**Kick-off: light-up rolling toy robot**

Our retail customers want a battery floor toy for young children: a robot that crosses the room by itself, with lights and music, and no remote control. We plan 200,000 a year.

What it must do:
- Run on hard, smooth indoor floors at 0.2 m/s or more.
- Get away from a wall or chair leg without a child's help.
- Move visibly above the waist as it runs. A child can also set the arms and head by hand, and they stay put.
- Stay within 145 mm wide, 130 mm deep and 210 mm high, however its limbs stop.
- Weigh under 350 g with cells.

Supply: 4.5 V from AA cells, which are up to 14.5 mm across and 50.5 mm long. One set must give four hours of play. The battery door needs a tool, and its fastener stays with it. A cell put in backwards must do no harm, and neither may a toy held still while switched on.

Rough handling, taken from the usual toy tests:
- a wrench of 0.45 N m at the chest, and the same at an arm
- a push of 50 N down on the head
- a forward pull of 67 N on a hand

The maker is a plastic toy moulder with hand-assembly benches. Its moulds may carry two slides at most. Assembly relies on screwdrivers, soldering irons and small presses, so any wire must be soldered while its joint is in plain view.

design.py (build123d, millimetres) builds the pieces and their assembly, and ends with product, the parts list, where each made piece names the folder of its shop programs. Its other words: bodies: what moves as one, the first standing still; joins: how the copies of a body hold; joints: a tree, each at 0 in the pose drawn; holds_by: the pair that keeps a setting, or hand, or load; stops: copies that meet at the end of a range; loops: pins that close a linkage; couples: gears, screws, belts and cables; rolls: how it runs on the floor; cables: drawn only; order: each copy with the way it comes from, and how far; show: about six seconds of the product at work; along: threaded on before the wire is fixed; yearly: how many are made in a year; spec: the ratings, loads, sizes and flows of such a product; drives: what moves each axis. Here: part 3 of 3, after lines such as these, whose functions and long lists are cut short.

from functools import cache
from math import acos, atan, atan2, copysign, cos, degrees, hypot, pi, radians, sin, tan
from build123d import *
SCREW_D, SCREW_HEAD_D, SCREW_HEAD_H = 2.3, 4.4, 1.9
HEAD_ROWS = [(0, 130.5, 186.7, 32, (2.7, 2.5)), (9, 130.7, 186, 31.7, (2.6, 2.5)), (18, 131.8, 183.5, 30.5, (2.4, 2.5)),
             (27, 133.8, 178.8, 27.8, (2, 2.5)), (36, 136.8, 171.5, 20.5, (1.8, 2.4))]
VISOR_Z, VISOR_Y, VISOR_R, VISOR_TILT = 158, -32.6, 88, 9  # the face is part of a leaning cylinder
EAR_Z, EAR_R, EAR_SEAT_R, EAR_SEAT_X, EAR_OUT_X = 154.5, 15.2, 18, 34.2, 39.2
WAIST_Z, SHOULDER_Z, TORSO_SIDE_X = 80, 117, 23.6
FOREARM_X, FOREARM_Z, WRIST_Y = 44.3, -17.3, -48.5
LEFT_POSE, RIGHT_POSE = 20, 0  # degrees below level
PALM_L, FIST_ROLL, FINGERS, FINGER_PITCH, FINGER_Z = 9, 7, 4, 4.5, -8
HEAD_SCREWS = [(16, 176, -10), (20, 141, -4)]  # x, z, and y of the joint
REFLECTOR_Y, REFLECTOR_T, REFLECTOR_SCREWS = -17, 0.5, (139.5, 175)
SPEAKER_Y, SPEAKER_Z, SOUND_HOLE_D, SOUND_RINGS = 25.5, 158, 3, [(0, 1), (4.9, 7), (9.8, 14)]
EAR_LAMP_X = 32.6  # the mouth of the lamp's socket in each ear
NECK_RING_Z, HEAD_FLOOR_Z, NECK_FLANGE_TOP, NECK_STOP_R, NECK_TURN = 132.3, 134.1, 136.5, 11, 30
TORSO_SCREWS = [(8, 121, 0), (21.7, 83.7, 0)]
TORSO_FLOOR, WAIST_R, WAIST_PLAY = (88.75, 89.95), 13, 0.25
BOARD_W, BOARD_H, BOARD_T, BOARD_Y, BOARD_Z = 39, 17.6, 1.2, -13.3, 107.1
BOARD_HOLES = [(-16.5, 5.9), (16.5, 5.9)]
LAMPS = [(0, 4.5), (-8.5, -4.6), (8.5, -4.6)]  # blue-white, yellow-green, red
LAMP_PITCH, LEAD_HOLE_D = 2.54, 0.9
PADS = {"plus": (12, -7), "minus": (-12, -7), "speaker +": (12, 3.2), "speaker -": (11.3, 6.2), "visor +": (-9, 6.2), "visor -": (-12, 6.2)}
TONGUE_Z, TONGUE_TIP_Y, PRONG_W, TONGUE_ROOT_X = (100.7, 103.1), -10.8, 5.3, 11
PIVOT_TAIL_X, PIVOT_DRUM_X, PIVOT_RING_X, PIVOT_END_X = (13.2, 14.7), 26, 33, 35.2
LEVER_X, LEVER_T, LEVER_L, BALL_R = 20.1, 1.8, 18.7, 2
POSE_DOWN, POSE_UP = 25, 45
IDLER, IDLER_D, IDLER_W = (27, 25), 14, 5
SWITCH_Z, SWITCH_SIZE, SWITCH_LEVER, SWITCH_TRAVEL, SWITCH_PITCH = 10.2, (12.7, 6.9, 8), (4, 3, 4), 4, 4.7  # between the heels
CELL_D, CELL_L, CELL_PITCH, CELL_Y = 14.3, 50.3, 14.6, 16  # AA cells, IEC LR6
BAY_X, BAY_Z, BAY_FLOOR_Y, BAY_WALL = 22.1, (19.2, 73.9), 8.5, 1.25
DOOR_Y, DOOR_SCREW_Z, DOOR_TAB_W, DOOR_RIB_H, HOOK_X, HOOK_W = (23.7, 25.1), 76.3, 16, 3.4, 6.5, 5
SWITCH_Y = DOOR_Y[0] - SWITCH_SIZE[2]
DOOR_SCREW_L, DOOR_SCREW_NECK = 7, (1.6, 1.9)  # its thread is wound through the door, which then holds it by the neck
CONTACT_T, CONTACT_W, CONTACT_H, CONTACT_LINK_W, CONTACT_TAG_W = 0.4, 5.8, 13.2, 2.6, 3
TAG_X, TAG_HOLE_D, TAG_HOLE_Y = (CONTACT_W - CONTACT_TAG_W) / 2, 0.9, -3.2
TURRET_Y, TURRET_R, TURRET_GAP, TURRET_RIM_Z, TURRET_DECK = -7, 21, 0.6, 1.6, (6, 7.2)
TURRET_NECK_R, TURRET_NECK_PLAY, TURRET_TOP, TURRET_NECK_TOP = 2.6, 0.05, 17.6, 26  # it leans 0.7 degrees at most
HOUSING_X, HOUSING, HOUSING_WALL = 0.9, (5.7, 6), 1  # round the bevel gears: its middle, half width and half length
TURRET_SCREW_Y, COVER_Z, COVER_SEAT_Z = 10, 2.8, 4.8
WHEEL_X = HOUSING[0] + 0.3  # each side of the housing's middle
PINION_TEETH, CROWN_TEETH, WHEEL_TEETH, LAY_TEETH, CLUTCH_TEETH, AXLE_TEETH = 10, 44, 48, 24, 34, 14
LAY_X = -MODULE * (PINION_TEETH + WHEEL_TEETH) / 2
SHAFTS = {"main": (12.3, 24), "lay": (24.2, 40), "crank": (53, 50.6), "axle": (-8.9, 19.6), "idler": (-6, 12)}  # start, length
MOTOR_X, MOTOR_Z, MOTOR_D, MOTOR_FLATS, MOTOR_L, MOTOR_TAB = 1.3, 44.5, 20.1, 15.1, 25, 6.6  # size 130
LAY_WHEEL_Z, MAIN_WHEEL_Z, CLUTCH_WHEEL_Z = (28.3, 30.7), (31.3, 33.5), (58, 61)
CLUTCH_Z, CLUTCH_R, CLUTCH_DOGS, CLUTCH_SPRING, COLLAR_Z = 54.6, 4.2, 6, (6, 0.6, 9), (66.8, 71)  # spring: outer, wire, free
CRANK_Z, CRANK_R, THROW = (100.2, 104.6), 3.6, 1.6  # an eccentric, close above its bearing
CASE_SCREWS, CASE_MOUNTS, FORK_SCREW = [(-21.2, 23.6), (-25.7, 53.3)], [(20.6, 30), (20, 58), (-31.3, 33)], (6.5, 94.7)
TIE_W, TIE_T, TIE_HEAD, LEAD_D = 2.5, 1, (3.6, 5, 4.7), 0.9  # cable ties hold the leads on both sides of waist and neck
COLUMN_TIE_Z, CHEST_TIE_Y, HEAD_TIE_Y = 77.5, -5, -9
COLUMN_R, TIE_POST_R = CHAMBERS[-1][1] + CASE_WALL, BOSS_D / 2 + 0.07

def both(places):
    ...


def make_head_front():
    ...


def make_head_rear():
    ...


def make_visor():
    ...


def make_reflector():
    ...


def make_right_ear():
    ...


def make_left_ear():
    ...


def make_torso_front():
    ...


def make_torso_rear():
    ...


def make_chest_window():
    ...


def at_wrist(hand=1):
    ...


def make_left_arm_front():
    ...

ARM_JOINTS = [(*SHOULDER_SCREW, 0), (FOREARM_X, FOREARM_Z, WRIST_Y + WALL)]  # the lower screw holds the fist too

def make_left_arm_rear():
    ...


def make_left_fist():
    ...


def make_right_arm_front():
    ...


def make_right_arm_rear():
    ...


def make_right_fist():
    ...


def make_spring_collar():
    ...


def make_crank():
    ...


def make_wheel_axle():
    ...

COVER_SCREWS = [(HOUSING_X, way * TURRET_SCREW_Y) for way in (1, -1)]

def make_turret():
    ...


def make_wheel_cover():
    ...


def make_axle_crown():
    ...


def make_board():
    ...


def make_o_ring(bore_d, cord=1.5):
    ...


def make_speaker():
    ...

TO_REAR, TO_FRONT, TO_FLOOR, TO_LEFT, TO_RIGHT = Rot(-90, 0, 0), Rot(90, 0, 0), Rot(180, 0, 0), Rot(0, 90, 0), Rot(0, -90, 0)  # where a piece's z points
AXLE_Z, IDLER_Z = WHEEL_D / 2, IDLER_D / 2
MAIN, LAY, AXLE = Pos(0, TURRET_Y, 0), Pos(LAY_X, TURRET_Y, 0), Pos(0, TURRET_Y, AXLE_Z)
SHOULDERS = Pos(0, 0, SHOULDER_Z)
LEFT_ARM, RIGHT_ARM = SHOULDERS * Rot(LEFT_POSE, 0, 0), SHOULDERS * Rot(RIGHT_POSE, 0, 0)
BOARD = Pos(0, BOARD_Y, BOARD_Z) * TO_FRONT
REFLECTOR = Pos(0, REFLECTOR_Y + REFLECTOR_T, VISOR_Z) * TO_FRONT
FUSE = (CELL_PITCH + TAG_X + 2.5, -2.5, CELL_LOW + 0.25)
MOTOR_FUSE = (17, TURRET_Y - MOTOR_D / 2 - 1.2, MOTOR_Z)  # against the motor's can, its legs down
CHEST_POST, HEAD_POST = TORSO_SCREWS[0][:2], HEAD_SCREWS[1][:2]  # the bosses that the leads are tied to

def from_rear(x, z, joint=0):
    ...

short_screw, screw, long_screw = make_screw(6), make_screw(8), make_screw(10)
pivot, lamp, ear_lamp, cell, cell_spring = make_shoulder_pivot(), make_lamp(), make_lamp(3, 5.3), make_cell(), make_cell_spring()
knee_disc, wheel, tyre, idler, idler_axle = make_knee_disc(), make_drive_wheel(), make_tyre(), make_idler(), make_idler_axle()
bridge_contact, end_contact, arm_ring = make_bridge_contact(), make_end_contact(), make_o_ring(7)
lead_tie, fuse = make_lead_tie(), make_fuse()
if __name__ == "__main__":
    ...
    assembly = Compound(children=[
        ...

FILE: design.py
        MAIN * make_spring_collar(),  # Spring collar-1
        MAIN * make_crank(),  # Crank-1
        MAIN * make_turret(),  # Turret-1
        MAIN * make_wheel_cover(),  # Wheel cover-1
        *[MAIN * Pos(x, y, COVER_SEAT_Z) * TO_FLOOR * screw for x, y in COVER_SCREWS],  # Cover screw
        AXLE * Pos(SHAFTS["axle"][0], 0, 0) * TO_LEFT * make_wheel_axle(),  # Wheel axle-1
        AXLE * TO_LEFT * make_axle_crown(),  # Axle crown-1
        *[AXLE * Pos(HOUSING_X, 0, 0) * way * Pos(0, 0, WHEEL_X) * wheel for way in (TO_LEFT, TO_RIGHT)],  # Drive wheel
        *[AXLE * Pos(HOUSING_X, 0, 0) * way * Pos(0, 0, WHEEL_X) * tyre for way in (TO_LEFT, TO_RIGHT)],  # Tyre
        Location() * make_torso_front(),  # Torso front-1
        Location() * make_torso_rear(),  # Torso rear-1
        *[from_rear(*joint) * screw for joint in both(TORSO_SCREWS)],  # Torso screw
        Location() * make_chest_window(),  # Chest window-1
        BOARD * make_board(),  # Board-1
        BOARD * Pos(*LAMPS[0], BOARD_T) * lamp,  # White lamp-1
        BOARD * Pos(*LAMPS[1], BOARD_T) * lamp,  # Green lamp-1
        BOARD * Pos(*LAMPS[2], BOARD_T) * lamp,  # Red lamp-1
        *[BOARD * Pos(x, z, 0) * TO_FLOOR * short_screw for x, z in BOARD_HOLES],  # Board screw
        *[Pos(hand * CHEST_POST[0], CHEST_TIE_Y, CHEST_POST[1]) * Rot(0, 0, 90 + 90 * hand) * TO_REAR * lead_tie for hand in (1, -1)],  # Chest tie
        Pos(0, 0, NECK_RING_Z) * make_o_ring(16),  # Neck ring-1
        *[SHOULDERS * Rot(0, 0, turn) * pivot for turn in (0, 180)],  # Shoulder pivot
        *[SHOULDERS * Pos(x, 0, 0) * TO_LEFT * arm_ring for x in (PIVOT_RING_X, -PIVOT_RING_X)],  # Arm ring
        LEFT_ARM * make_left_arm_front(),  # Left arm front-1
        LEFT_ARM * make_left_arm_rear(),  # Left arm rear-1
        LEFT_ARM * at_wrist() * make_left_fist(),  # Left fist-1
        *[LEFT_ARM * from_rear(x, z, y) * screw for x, z, y in ARM_JOINTS],  # Left arm screw
        RIGHT_ARM * make_right_arm_front(),  # Right arm front-1
        RIGHT_ARM * make_right_arm_rear(),  # Right arm rear-1
        RIGHT_ARM * at_wrist(-1) * make_right_fist(),  # Right fist-1
        *[RIGHT_ARM * from_rear(-x, z, y) * screw for x, z, y in ARM_JOINTS],  # Right arm screw
        Location() * make_head_front(),  # Head front-1
        Location() * make_head_rear(),  # Head rear-1
        *[from_rear(*joint) * screw for joint in both(HEAD_SCREWS)],  # Head screw
        Location() * make_visor(),  # Visor-1
        REFLECTOR * make_reflector(),  # Reflector-1
        *[REFLECTOR * Pos(0, z - VISOR_Z, 0) * TO_FLOOR * short_screw for z in REFLECTOR_SCREWS],  # Reflector screw
        REFLECTOR * Pos(0, 0, -1) * lamp,  # Visor lamp-1
        Pos(HEAD_POST[0], HEAD_TIE_Y, HEAD_POST[1]) * Rot(0, 0, 180) * TO_FRONT * lead_tie,  # Head tie-1
        Pos(0, 0, EAR_Z) * make_left_ear(),  # Left ear-1
        Pos(0, 0, EAR_Z) * make_right_ear(),  # Right ear-1
        *[Pos(0, 0, EAR_Z) * way * Pos(0, 0, EAR_LAMP_X - 1) * ear_lamp for way in (TO_LEFT, TO_RIGHT)],  # Ear lamp
        Pos(0, SPEAKER_Y, SPEAKER_Z) * TO_REAR * Rot(0, 0, 180) * make_speaker(),  # Speaker-1
    ])


def made(material, finish, *names, **more):
    return {name: {"folder": name.lower().replace(" ", "_"), "material": material, "finish": finish, **more} for name in names}


def screws(length, *names):
    return {f"{name} screw": {"bought": f"TAPPING {SCREW_D}x{length}"} for name in names}


def copies(name, count):
    return [f"{name}-{k + 1}" for k in range(count)]


def put(what, way=None, travel=30, **more):
    return {"put": [what] if isinstance(what, str) else what, **({"from": way, "travel": travel} if way else {}), **more}


def hinge(name, on, moves, at, axis, **more):
    return {"name": name, "type": "hinge", "on": on, "moves": moves, "at": list(at), "axis": axis, **more}


def wire(colour, *points):
    """A 28 AWG lead through points (body, x, y, z[, direction])."""
    spots = [Vector(*p[1:4]) for p in points]
    ways = [Vector(*p[4]) if p[4:] else b - a for p, a, b in zip(points, spots[:1] + spots, spots[1:] + spots[-1:])]
    through = [[p[0], list(p[1:4]), [round(v, 2) for v in way.normalized()]] for p, way in zip(points, ways)]
    return {"d": LEAD_D, "finish": f"{colour} plastic", "through": through}


def arm_steps(hand, pose):
    """An arm's shells close round its pivot once the torso is shut."""
    back = [0, cos(radians(pose)), sin(radians(pose))]
    front = [-v for v in back]
    return [{"group": f"{hand} forearm", "steps": [put(f"{hand} arm front-1"), put(f"{hand} fist-1", front)]},
            put(f"@{hand} forearm", front), put(f"{hand} arm rear-1", back, 70), put(copies(f"{hand} arm screw", 2), back, 70)]


X, Y, Z, MINUS_X, MINUS_Y, MINUS_Z = [1, 0, 0], [0, 1, 0], [0, 0, 1], [-1, 0, 0], [0, -1, 0], [0, 0, -1]
BLUE, BLACK = "#314a74 plastic", "#2b2c30 plastic"
MAIN_RATIO = CROWN_TEETH / PINION_TEETH * WHEEL_TEETH / PINION_TEETH
WHEEL_RATIO = MAIN_RATIO * AXLE_TEETH / PINION_TEETH
MOTOR_RATED, MOTOR_STALL, MOTOR_RPM, TRAIN_EFFICIENCY = 0.00055, 0.0019, 6800, 0.65  # N m, at 4.5 V behind 2.6 ohm of cells and fuses
SWITCH_NAME, MOTOR_NAME = "slide switch SPDT, 12.7 x 6.9, 4 mm travel, lever 4", "small brushed DC motor 130, 6 V, 12500 rpm"
TAG_Y, PIN_Y, TAB_X = BAY_FLOOR_Y + TAG_HOLE_Y, SWITCH_Y - 3, MOTOR_X + MOTOR_L + 2.8
MINUS_TAG_X, SWITCHED = TAG_X - CELL_PITCH, ("skirt", MOTOR_FUSE[0] - 2.5, MOTOR_FUSE[1], MOTOR_Z - 7.5)


def pad(name):
    return "torso", PADS[name][0], BOARD_Y, BOARD_Z + PADS[name][1]


def chest_tie(x, way):
    """Under the chest's boss at x, to the rear (1) or to the front (-1)."""
    return [("torso", x, CHEST_TIE_Y + way * dy, CHEST_POST[1] - TIE_POST_R - LEAD_D / 2, (0, way, 0)) for dy in (-TIE_W / 2, TIE_W / 2)]


def through_the_waist(colour, name, hand, *start):
    """Under the column's tie, up the collar near its axis, behind the fork, beside the tongue, and under the chest's tie to the board."""
    tied_y = TURRET_Y + COLUMN_R + LEAD_D / 2 + 0.05
    return wire(colour, *start, ("skirt", hand * 4.5, 0, COLUMN_TIE_Z - 5.4, (-hand, 0, 0.1)),
                *[("skirt", hand * 0.5, tied_y, COLUMN_TIE_Z + dz, Z) for dz in (-TIE_W / 2, TIE_W / 2)],
                ("skirt", hand * 2, 2, 86), ("skirt", hand * 2.5, 6, 92.5), ("torso", hand * 8, 10.5, 96.5), ("torso", hand * 12.5, 11, 102),
                ("torso", hand * 11.5, 7, 109), ("torso", hand * 10, 2, 114.5), *chest_tie(hand * (CHEST_POST[0] + LEAD_D), -1),
                ("torso", hand * 12, -10.2, 115.5, (hand * 0.8, -0.2, -1)), ("torso", hand * 14, -8.5, 105.5, MINUS_Z), (*pad(name), MINUS_Y))


def up_the_neck(colour, name, x, *ends):
    """Under the chest's tie, through the neck at 0.7 x to the side of its axis, and under the head's tie."""
    hand, row, tied_z = copysign(1, x), x * LEAD_D / 2, HEAD_POST[1] + TIE_POST_R + LEAD_D / 2
    return wire(colour, (*pad(name), Y), *chest_tie(hand * (CHEST_POST[0] - 1.5 * LEAD_D) + row, 1),
                ("torso", hand * 5.5 + row, 1.5 + abs(row) / 2, 115.9, (-hand * 0.7, 1, -0.1)), ("torso", x * 0.7, 5 + abs(row) / 2, 120, (-hand * 0.3, 0, 1)),
                ("torso", x * 0.7, -row, 129, Z), ("head", x * 0.7, -row, 138, Z), ("head", 9, 2 + row, 146 - row), ("head", 17 + row / 2, 1 + row, 147.5),
                ("head", HEAD_POST[0] + row, -3.5, 145.6, (0.2, -1, -0.5)),
                *[("head", HEAD_POST[0] + row, HEAD_TIE_Y - dy, tied_z, MINUS_Y) for dy in (-TIE_W / 2, TIE_W / 2)],
                ("head", 15.5 + row / 2, -14.5 - row / 2, 146 - row, (-1, 0, 0.4)), ("head", 10.5, -10, 149.5 - row), *ends)


def to_the_speaker(pole):
    """A loop, so that the head's rear can lie beside the face while its leads are soldered."""
    x = 1.5 * pole
    return [("head", 9 + x, -3, 152), ("head", 6 + x, 0, 162), ("head", 3 + x, 6, 171), ("head", x, 13, 166), ("head", x, 14.5, 155),
            ("head", x, SPEAKER_Y - 3.9, SPEAKER_Z - 8.9, Y)]


def to_the_ear(colour, pole, hand):
    """From a leg of the visor's lamp to the same leg of an ear's."""
    return wire(colour, ("head", pole * LAMP_PITCH / 2, REFLECTOR_Y + 2.6, VISOR_Z, (hand, 0, pole * (1 if hand == pole else 3))),
                ("head", hand * 9, -14, VISOR_Z + pole * 4), ("head", hand * 20, -7, EAR_Z + 1 + pole * 2.5),
                ("head", hand * (EAR_LAMP_X - 3.2), 0, EAR_Z + pole * LAMP_PITCH / 2, (hand, 0, 0)))


product = {
    "name": "Light-up rolling toy robot",
    "yearly": 200000,
    "pieces": {
        **made("ABS", BLUE, "Skirt front", "Skirt rear", "Base", "Battery door", "Torso front", "Torso rear", "Head front", "Head rear",
               "Left arm front", "Left arm rear", "Right arm front", "Right arm rear"),
        **made("ABS", BLACK, "Left fist", "Right fist", "Gearbox front", "Gearbox rear"),
        **made("acetal (POM)", "#1b2438 plastic", "Turret", "Wheel cover"),
        **made("ABS", "#e6e8ea paint", "Belt", "Knee disc", "Belly button", set=True),
        **made("PC", "clear #2aa8e6", "Visor"),
        **made("PC", "translucent #55c0ee plastic", "Left ear", "Right ear"),
        **made("PC", "clear #245a80", "Chest window"),
        **made("PET", "#25b6e8 plastic", "Reflector"),
        **made("acetal (POM)", "white plastic", "Pinion", "Turret pinion", "Crown gear", "Main gear", "Lay wheel", "Lay pinion", "Clutch half", "Clutch wheel",
               "Spring collar", "Crank", "Axle crown", "Arm fork", "Shoulder pivot"),
        **made("PP", BLACK, "Drive wheel", "Idler"),
        **made("TPE", "black rubber", "Tyre"),
        **made("cold-heading steel C10C", "nickel", "Main shaft", "Layshaft", "Wheel axle", "Idler axle"),
        **made("bolt steel 23MnB4", "nickel", "Crank shaft"),
        **made("steel DC01", "nickel", "End contact", "Bridge contact", set=True),
        **made("spring steel", "nickel", "Cell spring", "Clutch spring"),
        **made("FR4", "black", "Board"),
        "Door screw": {"bought": f"captive tapping screw {SCREW_D} x {DOOR_SCREW_L}, pan head, necked", "finish": "zinc steel", "material": "steel", "grams": 0.35,
                       "threads": [{"male": True, "d": SCREW_D, "pitch": -1, "from": [0, 0, -DOOR_SCREW_NECK[1]], "to": [0, 0, -DOOR_SCREW_L]}]},
        **screws(6, "Board", "Reflector"),
        **screws(8, "Skirt", "Base", "Gearbox", "Mount", "Cover", "Torso", "Left arm", "Right arm", "Head"),
        **screws(10, "Fork"),
        "Neck ring": {"bought": "ORING 16x1.5"},
        "Arm ring": {"bought": "ORING 7x1.5"},
        "Cell": {"bought": "CELL AA", "grams": 23},
        "Motor": {"bought": MOTOR_NAME, "finish": "zinc steel", "material": "steel", "grams": 16.6},
        "Motor shaft": {"bought": MOTOR_NAME, "finish": "steel", "material": "steel", "grams": 0.27},
        "Capacitor": {"bought": "ceramic disc capacitor 100 nF 50 V", "finish": "orange plastic", "material": "ceramic", "grams": 0.15},
        **{name: {"bought": f"resettable PTC fuse, radial, {hold} A hold, {2 * hold} A trip", "finish": "yellow plastic", "material": "epoxy", "grams": 0.3}
           for name, hold in (("Fuse", 0.75), ("Motor fuse", 0.2))},
        "Switch": {"bought": SWITCH_NAME, "finish": "zinc steel", "material": "steel", "grams": 1.54},
        "Switch lever": {"bought": SWITCH_NAME, "finish": "black plastic", "material": "PA6", "grams": 0.3},
        **{f"{name} tie": {"bought": "nylon cable tie, 2.5 wide, 100 long", "finish": "white plastic", "material": "PA6", "grams": 0.15}
           for name in ("Column", "Chest", "Head")},
        "Speaker": {"bought": "mylar loudspeaker 28 x 5, 8 ohm, 0.5 W", "finish": "zinc steel", "material": "steel", "grams": 5.5},
        **{f"{name} lamp": {"bought": f"LED 5 mm {colour}, 20 mA", "finish": f"{tint} plastic", "material": "epoxy", "grams": 0.3}
           for name, colour, tint in (("White", "white", "#d8ecff"), ("Green", "yellow-green", "#c8e630"), ("Red", "red", "#ff3040"), ("Visor", "blue", "#60c8ff"))},
        "Ear lamp": {"bought": "LED 3 mm blue, 20 mA", "finish": "#60c8ff plastic", "material": "epoxy", "grams": 0.12},
    },
    "bodies": {
        "skirt": ["Skirt rear-1"],
        "rotor": ["Motor shaft-1", "Pinion-1"],
        "crown": ["Crown gear-1"],
        "main shaft": ["Main shaft-1", "Main gear-1", "Turret pinion-1"],
        "layshaft": ["Layshaft-1", "Lay wheel-1", "Lay pinion-1"],
        # The clutch wheel is free on its shaft, and rides up over the dogs at 34 N mm; it is listed engaged
        "crank": ["Crank shaft-1", "Clutch half-1", "Clutch wheel-1", "Clutch spring-1", "Spring collar-1", "Crank-1"],
        "turret": ["Turret-1", "Wheel cover-1", *copies("Cover screw", 2)],
        "wheels": ["Wheel axle-1", "Axle crown-1", *copies("Drive wheel", 2), *copies("Tyre", 2)],
        "left idler": ["Idler-1"],
        "right idler": ["Idler-2"],
        "switch lever": ["Switch lever-1"],
        "torso": ["Torso front-1", "Torso rear-1", *copies("Torso screw", 4), "Chest window-1", "Board-1", "White lamp-1", "Green lamp-1", "Red lamp-1",
                  *copies("Board screw", 2), *copies("Chest tie", 2), "Neck ring-1"],
        "left pivot": ["Shoulder pivot-1", "Arm ring-1"],
        "right pivot": ["Shoulder pivot-2", "Arm ring-2"],
        "left arm": ["Left arm front-1", "Left arm rear-1", "Left fist-1", *copies("Left arm screw", 2)],
        "right arm": ["Right arm front-1", "Right arm rear-1", "Right fist-1", *copies("Right arm screw", 2)],
        "head": ["Head front-1", "Head rear-1", *copies("Head screw", 4), "Visor-1", "Reflector-1", *copies("Reflector screw", 2), "Visor lamp-1",
                 "Head tie-1", "Left ear-1", "Right ear-1", *copies("Ear lamp", 2), "Speaker-1"],
    },
    "joins": [
        *[[trim, "Skirt front-1", "stake"] for trim in ("Belt-1", "Belly button-1", *copies("Knee disc", 2))],
        *[[hub, shaft, "press"] for shaft, hubs in (
            ("Motor shaft-1", ["Pinion-1"]), ("Main shaft-1", ["Main gear-1", "Turret pinion-1"]), ("Layshaft-1", ["Lay wheel-1", "Lay pinion-1"]),
            ("Crank shaft-1", ["Clutch half-1", "Spring collar-1", "Crank-1"]), ("Wheel axle-1", ["Axle crown-1", *copies("Drive wheel", 2)])) for hub in hubs],
        *[[f"Tyre-{k}", f"Drive wheel-{k}", "press"] for k in (1, 2)],
        *[[tie, post, "tie"] for tie, post in (
            ("Column tie-1", "Gearbox rear-1"), ("Chest tie-1", "Torso front-1"), ("Chest tie-2", "Torso front-1"), ("Head tie-1", "Head front-1"))],
        *[[plate, "Skirt rear-1", "stake"] for plate in copies("End contact", 2) + copies("Bridge contact", 2)],
        *[[part, seat, "solder"] for part, seat in (
            ("Cell spring-1", "End contact-2"), ("Cell spring-2", "Bridge contact-1"), ("Cell spring-3", "Bridge contact-2"), ("Fuse-1", "End contact-1"),
            ("Capacitor-1", "Motor-1"), ("White lamp-1", "Board-1"), ("Green lamp-1", "Board-1"), ("Red lamp-1", "Board-1"))],
        *[[part, seat, "glue"] for part, seat in (
            ("Chest window-1", "Torso front-1"), ("Visor-1", "Head front-1"), ("Visor lamp-1", "Reflector-1"), ("Speaker-1", "Head rear-1"),
            ("Ear lamp-1", "Left ear-1"), ("Ear lamp-2", "Right ear-1"), ("Motor fuse-1", "Motor-1"))],
    ],

    "joints": [
        hinge("motor", "skirt", "rotor", (MOTOR_X, TURRET_Y, MOTOR_Z), X),
        hinge("crown", "skirt", "crown", (LAY_X, TURRET_Y, MOTOR_Z), Z),
        hinge("main shaft", "skirt", "main shaft", (0, TURRET_Y, MAIN_WHEEL_Z[0]), Z),
        hinge("layshaft", "skirt", "layshaft", (LAY_X, TURRET_Y, MOTOR_Z), Z),
        hinge("crank", "skirt", "crank", (0, TURRET_Y, COLLAR_Z[1]), Z),
        hinge("turret", "skirt", "turret", (0, TURRET_Y, TURRET_TOP), Z),
        hinge("wheels", "turret", "wheels", (0, TURRET_Y, AXLE_Z), X),
        hinge("left idler", "skirt", "left idler", (*IDLER, IDLER_Z), X),
        hinge("right idler", "skirt", "right idler", (-IDLER[0], IDLER[1], IDLER_Z), X),
        hinge("waist", "skirt", "torso", (0, 0, TORSO_FLOOR[0]), Z),
        hinge("left shoulder", "torso", "left pivot", (TORSO_SIDE_X, 0, SHOULDER_Z), X),
        hinge("right shoulder", "torso", "right pivot", (-TORSO_SIDE_X, 0, SHOULDER_Z), X),
        hinge("left pose", "left pivot", "left arm", (PIVOT_RING_X, 0, SHOULDER_Z), X, range=[-POSE_UP - LEFT_POSE, POSE_DOWN - LEFT_POSE],
              holds_by=["Arm ring-1", "Left arm front-1"]),
        hinge("right pose", "right pivot", "right arm", (-PIVOT_RING_X, 0, SHOULDER_Z), X, range=[-POSE_UP - RIGHT_POSE, POSE_DOWN - RIGHT_POSE],
              holds_by=["Arm ring-2", "Right arm front-1"]),
        hinge("neck", "torso", "head", (0, 0, NECK_RING_Z), Z, range=[-NECK_TURN, NECK_TURN], holds_by=["Neck ring-1", "Head front-1"]),
        {"name": "switch", "type": "slide", "on": "skirt", "moves": "switch lever", "at": [0, DOOR_Y[0], SWITCH_Z], "axis": MINUS_X, "range": [0, SWITCH_TRAVEL],
         "holds_by": ["Switch-1", "Switch lever-1"]},
    ],
    "stops": [
        *[{"joint": "neck", "at": way * NECK_TURN, "between": ["Torso front-1", "Head rear-1"]} for way in (1, -1)],
        *[{"joint": f"{hand.lower()} pose", "at": at - pose, "between": [f"{hand} arm {shell}-1", f"Shoulder pivot-{k}"]}
          for k, hand, pose in ((1, "Left", LEFT_POSE), (2, "Right", RIGHT_POSE)) for at, shell in ((POSE_DOWN, "rear"), (-POSE_UP, "front"))],
    ],
    "loops": [
        {"between": ["torso", "crank"], "type": "slot", "at": [0, TURRET_Y - THROW, TONGUE_Z[0]], "axis": Z, "along": Y},
        *[{"between": ["skirt", body], "type": "slot", "at": [hand * LEVER_X, 0, SHOULDER_Z - LEVER_L], "axis": Z, "along": [hand * LEVER_L, 0, LEVER_X]}
          for body, hand in (("left pivot", 1), ("right pivot", -1))],
    ],
    # Wheels and turret share the main shaft as a differential: at an obstacle the shaft turns the whole turret to a new heading.
    "couples": [
        {"follows": "main shaft", "drive": "wheels", "ratio": -AXLE_TEETH / PINION_TEETH, "between": ["Turret pinion-1", "Axle crown-1"]},
        {"follows": "crown", "drive": "main shaft", "ratio": -WHEEL_TEETH / PINION_TEETH, "between": ["Crown gear-1", "Main gear-1"]},
        {"follows": "motor", "drive": "crown", "ratio": CROWN_TEETH / PINION_TEETH, "between": ["Pinion-1", "Crown gear-1"]},
        {"follows": "layshaft", "drive": "main shaft", "ratio": -PINION_TEETH / WHEEL_TEETH, "between": ["Lay wheel-1", "Main gear-1"]},
        {"follows": "crank", "drive": "layshaft", "ratio": -LAY_TEETH / CLUTCH_TEETH, "between": ["Clutch wheel-1", "Lay pinion-1"]},
    ],
    "rolls": {"along": MINUS_Y, "wheels": [["wheels", "Tyre-1"], ["left idler", "Idler-1"], ["right idler", "Idler-2"]], "driven_by": "wheels"},
    "drives": [{"joint": "wheels", "by": ["Motor-1", "Motor shaft-1"], "rated": round(MOTOR_RATED * WHEEL_RATIO * TRAIN_EFFICIENCY, 3),
                "peak": round(MOTOR_STALL * WHEEL_RATIO * TRAIN_EFFICIENCY, 3), "speed": round(6 * MOTOR_RPM / WHEEL_RATIO)}],
    # One rail: 4.5 V from three AA cells, through a 0.75 A fuse against shorts and the slide switch (drawn on), which is the only stop; 0.26 A running.
    # Motor: on the rail through a 0.2 A fuse of its own, 100 nF across its tabs; red lead from the switch, black from the minus contact.
    # It draws 0.16 A; stalled, 0.51 A cold and 0.43 A hot, and less on worn cells. Its fuse is sure to trip at 0.4 A, and is glued to the can,
    # whose heat trips it sooner; tests must show that it opens in time.
    # Board: on the rail by a red and a black lead through the waist and a diode, 0.1 A. Its chip drives the three chest lamps, and by two pairs through
    # the neck the speaker (yellow) and the blue lamps of visor and ears, side by side (blue, white). There are no brakes, encoders, sensors or fans.
    "cables": [
        wire("red", ("skirt", FUSE[0] + 2.5, 5.3, FUSE[2], MINUS_Z), ("skirt", 16, 7.5, 14.5), ("skirt", 4.5, 8.8, 13), ("skirt", 0, PIN_Y, SWITCH_Z, (-0.3, 1, -0.3))),
        wire("red", ("skirt", SWITCH_PITCH, PIN_Y, SWITCH_Z, (0.6, -1, 0)), ("skirt", 11, 9, 10.4), ("skirt", 21, 5, 12), ("skirt", 24.6, 1.5, 21),
             ("skirt", 27.5, -3, 29), ("skirt", 27.5, -10, 30.5), ("skirt", 22, -16.5, 32.5), SWITCHED),
        wire("red", ("skirt", MOTOR_FUSE[0] + 2.5, MOTOR_FUSE[1], MOTOR_Z - 7.5), ("skirt", 26, -17.8, 35.5), ("skirt", 30, -15.5, 38.5),
             ("skirt", TAB_X, TURRET_Y - MOTOR_TAB, MOTOR_Z - 1)),
        wire("black", ("skirt", MINUS_TAG_X, TAG_Y, BAY_Z[1]), ("skirt", -8, 4.6, 75.3), ("skirt", 10, 4.6, 75.3), ("skirt", 20.5, 4.5, 72.5),
             ("skirt", 25.5, 3.5, 62), ("skirt", 29.5, 1, 53), ("skirt", TAB_X, TURRET_Y + MOTOR_TAB, MOTOR_Z + 1)),
        through_the_waist("red", "plus", 1, SWITCHED, ("skirt", 10.8, -19.5, 42), ("skirt", 10.8, -19, 48), ("skirt", 14, -15.5, 56),
                          ("skirt", 15.5, -8.5, 64.5), ("skirt", 13, -1, 71)),
        through_the_waist("black", "minus", -1, ("skirt", MINUS_TAG_X, TAG_Y, BAY_Z[1] - CONTACT_T)),
        up_the_neck("yellow", "speaker +", 3, *to_the_speaker(1)),
        up_the_neck("yellow", "speaker -", 1, *to_the_speaker(-1)),
        up_the_neck("blue", "visor +", -1, ("head", 5, -6.5, 154, (-1, 0, 1)), ("head", LAMP_PITCH / 2, REFLECTOR_Y + 3.9, VISOR_Z, MINUS_Y)),
        up_the_neck("white", "visor -", -3, ("head", 3.5, -8, 153.5, (-1, 0, 0.5)), ("head", -LAMP_PITCH / 2, REFLECTOR_Y + 3.9, VISOR_Z, MINUS_Y)),
        *[to_the_ear(colour, pole, hand) for colour, pole in (("blue", 1), ("white", -1)) for hand in (1, -1)],
    ],
    "order": [
        *[{"group": f"wheel {k}", "steps": [put(f"Drive wheel-{k}"), put(f"Tyre-{k}", way, 10)]} for k, way in ((1, X), (2, MINUS_X))],
        {"group": "axle", "steps": [put("Wheel axle-1"), put("Axle crown-1", X, 20), put("@wheel 1", X, 10), put("@wheel 2", MINUS_X, 10)]},
        {"group": "main shaft", "steps": [put("Main shaft-1"), put("Turret pinion-1", Z)]},
        {"group": "turret", "steps": [put("Turret-1"), put("@main shaft", MINUS_Z, 40), put("Main gear-1", Z, 15), put("@axle", MINUS_Z),
                                      put("Wheel cover-1", MINUS_Z), put(copies("Cover screw", 2), MINUS_Z)]},
        {"group": "layshaft", "steps": [put("Layshaft-1"), put("Lay wheel-1", MINUS_Z, 15), put("Crown gear-1", Z, 40), put("Lay pinion-1", Z, 15)]},
        {"group": "crank", "steps": [put("Crank shaft-1"), put("Clutch half-1", MINUS_Z, 10), put("Clutch wheel-1", Z, 50), put("Clutch spring-1", Z, 50),
                                     put("Spring collar-1", Z, 50), put("Crank-1", Z, 10)]},
        {"group": "motor", "steps": [put(["Motor-1", "Motor shaft-1"]), put("Pinion-1", MINUS_X, 15), put("Capacitor-1", X, 10)]},
        {"group": "gearbox", "steps": [put("@turret"), put("@layshaft", MINUS_X), put("@motor", X), put("@crank", X), put("Gearbox front-1", MINUS_Y),
                                       put("Gearbox rear-1", Y), put(copies("Gearbox screw", 2), Y), put("Arm fork-1", Y), put(copies("Fork screw", 2), Y),
                                       put("Motor fuse-1", MINUS_Y, 20)]},
        *[{"group": name, "steps": [put(contact), put(f"Cell spring-{k}", way, 10)]}
          for k, name, contact, way in ((1, "minus", "End contact-2", MINUS_Z), (2, "low bridge", "Bridge contact-1", Z),
                                        (3, "high bridge", "Bridge contact-2", MINUS_Z))],
        {"group": "skirt front", "steps": [put("Skirt front-1"), put(["Belt-1", "Belly button-1", *copies("Knee disc", 2)], MINUS_Y, 20)]},
        *[{"group": f"idler {k}", "steps": [put(f"Idler axle-{k}"), put(f"Idler-{k}", X, 15)]} for k in (1, 2)],
        {"group": "base", "steps": [put("Base-1"), put("@idler 1", Z), put("@idler 2", Z)]},
        *[{"group": f"pivot {k}", "steps": [put(f"Shoulder pivot-{k}"), put(f"Arm ring-{k}", way, 15)]} for k, way in ((1, X), (2, MINUS_X))],
        {"group": "board", "steps": [put("Board-1"), put(["White lamp-1", "Green lamp-1", "Red lamp-1"], MINUS_Y, 10)]},
        {"group": "chest", "steps": [put("Torso front-1"), put("Chest window-1", MINUS_Y), put("@board", Y), put(copies("Board screw", 2), Y)]},
        *[{"group": f"ear {k}", "steps": [put(ear), put(f"Ear lamp-{k}", way, 10)]} for k, ear, way in ((1, "Left ear-1", MINUS_X), (2, "Right ear-1", X))],
        {"group": "face", "steps": [put("Head front-1"), put("Visor-1", Y, 40), put("Reflector-1", Y), put(copies("Reflector screw", 2), Y),
                                    put("Visor lamp-1", Y), put("@ear 1", Y), put("@ear 2", Y)]},
        {"group": "head rear", "steps": [put("Head rear-1"), put("Speaker-1", MINUS_Y, 40)]},
        # Each lead is soldered while its shell lies open, and tied after that. The skirt's leads first: none of them goes to the base.
        put("Skirt rear-1"), put("End contact-1", Y), put("@minus", Y), put("@low bridge", Y), put("@high bridge", Y), put("Fuse-1", MINUS_Y),
        put(["Switch-1", "Switch lever-1"], MINUS_Y), put("@gearbox", MINUS_Y, 50), put(copies("Mount screw", len(CASE_MOUNTS)), MINUS_Y),
        put("Column tie-1", in_place="tied"), put("@skirt front", MINUS_Y, 50), put(copies("Skirt screw", 4), Y, 55),
        put("@base", MINUS_Z), put(copies("Base screw", 4), MINUS_Z),
        # Face down in a nest: the waist's leads go to the board's open back, and each pivot is swung into its half bearings about its ball.
        put("@chest", MINUS_Y, 50), put(copies("Chest tie", 2), in_place="tied"),
        *[put(f"@pivot {k}", path=[[0, 0, 2 * BALL_R], [0, 30, 0]], turn={"at": [0, 0, SHOULDER_Z - LEVER_L], "axis": X, "angle": -22}) for k in (1, 2)],
        put("Torso rear-1", Y, 50), put(copies("Torso screw", 4), Y), *arm_steps("Left", LEFT_POSE), *arm_steps("Right", RIGHT_POSE),
        # The ring passes over the free ends of the board's four neck leads, which then go to the open face and to the speaker.
        put("Neck ring-1", Z, 15), put("@face", MINUS_Y, 50), put("Head tie-1", in_place="tied"), put("@head rear", Y, 50), put(copies("Head screw", 4), Y, 45),
        *[put(name, Y) for name in copies("Cell", 3)],
        put("Battery door-1", [0, 0.5, 1], turn={"at": [0, DOOR_Y[0], BAY_Z[0]], "axis": X, "angle": -15}), put("Door screw-1", Y),
    ],
    "show": [
        {"light": True, "seconds": 0.5},
        {"move": {"wheels": 1440}, "seconds": 1.6, "steady": True},
        {"move": {"neck": 25, "left pose": -55, "right pose": 25}, "seconds": 1},
        {"move": {"wheels": 2880, "neck": -20}, "seconds": 1.6, "steady": True},
        {"move": {"wheels": 3600, "neck": 0, "left pose": 0, "right pose": 0}, "seconds": 0.8, "steady": True},
        {"move": {"turret": -180}, "seconds": 0.6},
    ],
    # The loads are a child's wrench at the chest and at an arm and a pull on a fist, as in the toy standards' tests, and a push on the head.
    # The twist that a pull on a fist gives the chest ends at the waist collar's lug and cradle.
    "spec": {"size": [120, 100, 190], "grams": 270, "volts": 4.5,
             "loads": [{"joint": "waist", "newton_metres": 0.45}, {"on": "Head rear-1", "newtons": 50, "way": MINUS_Z, "at": [0, 1, HEAD_ROWS[0][2]]},
                       {"joint": "right pose", "newton_metres": 0.45},
                       {"on": "Right fist-1", "newtons": 67, "way": MINUS_Y, "at": [-FOREARM_X, WRIST_Y - PALM_L, SHOULDER_Z + FOREARM_Z]}]},
}
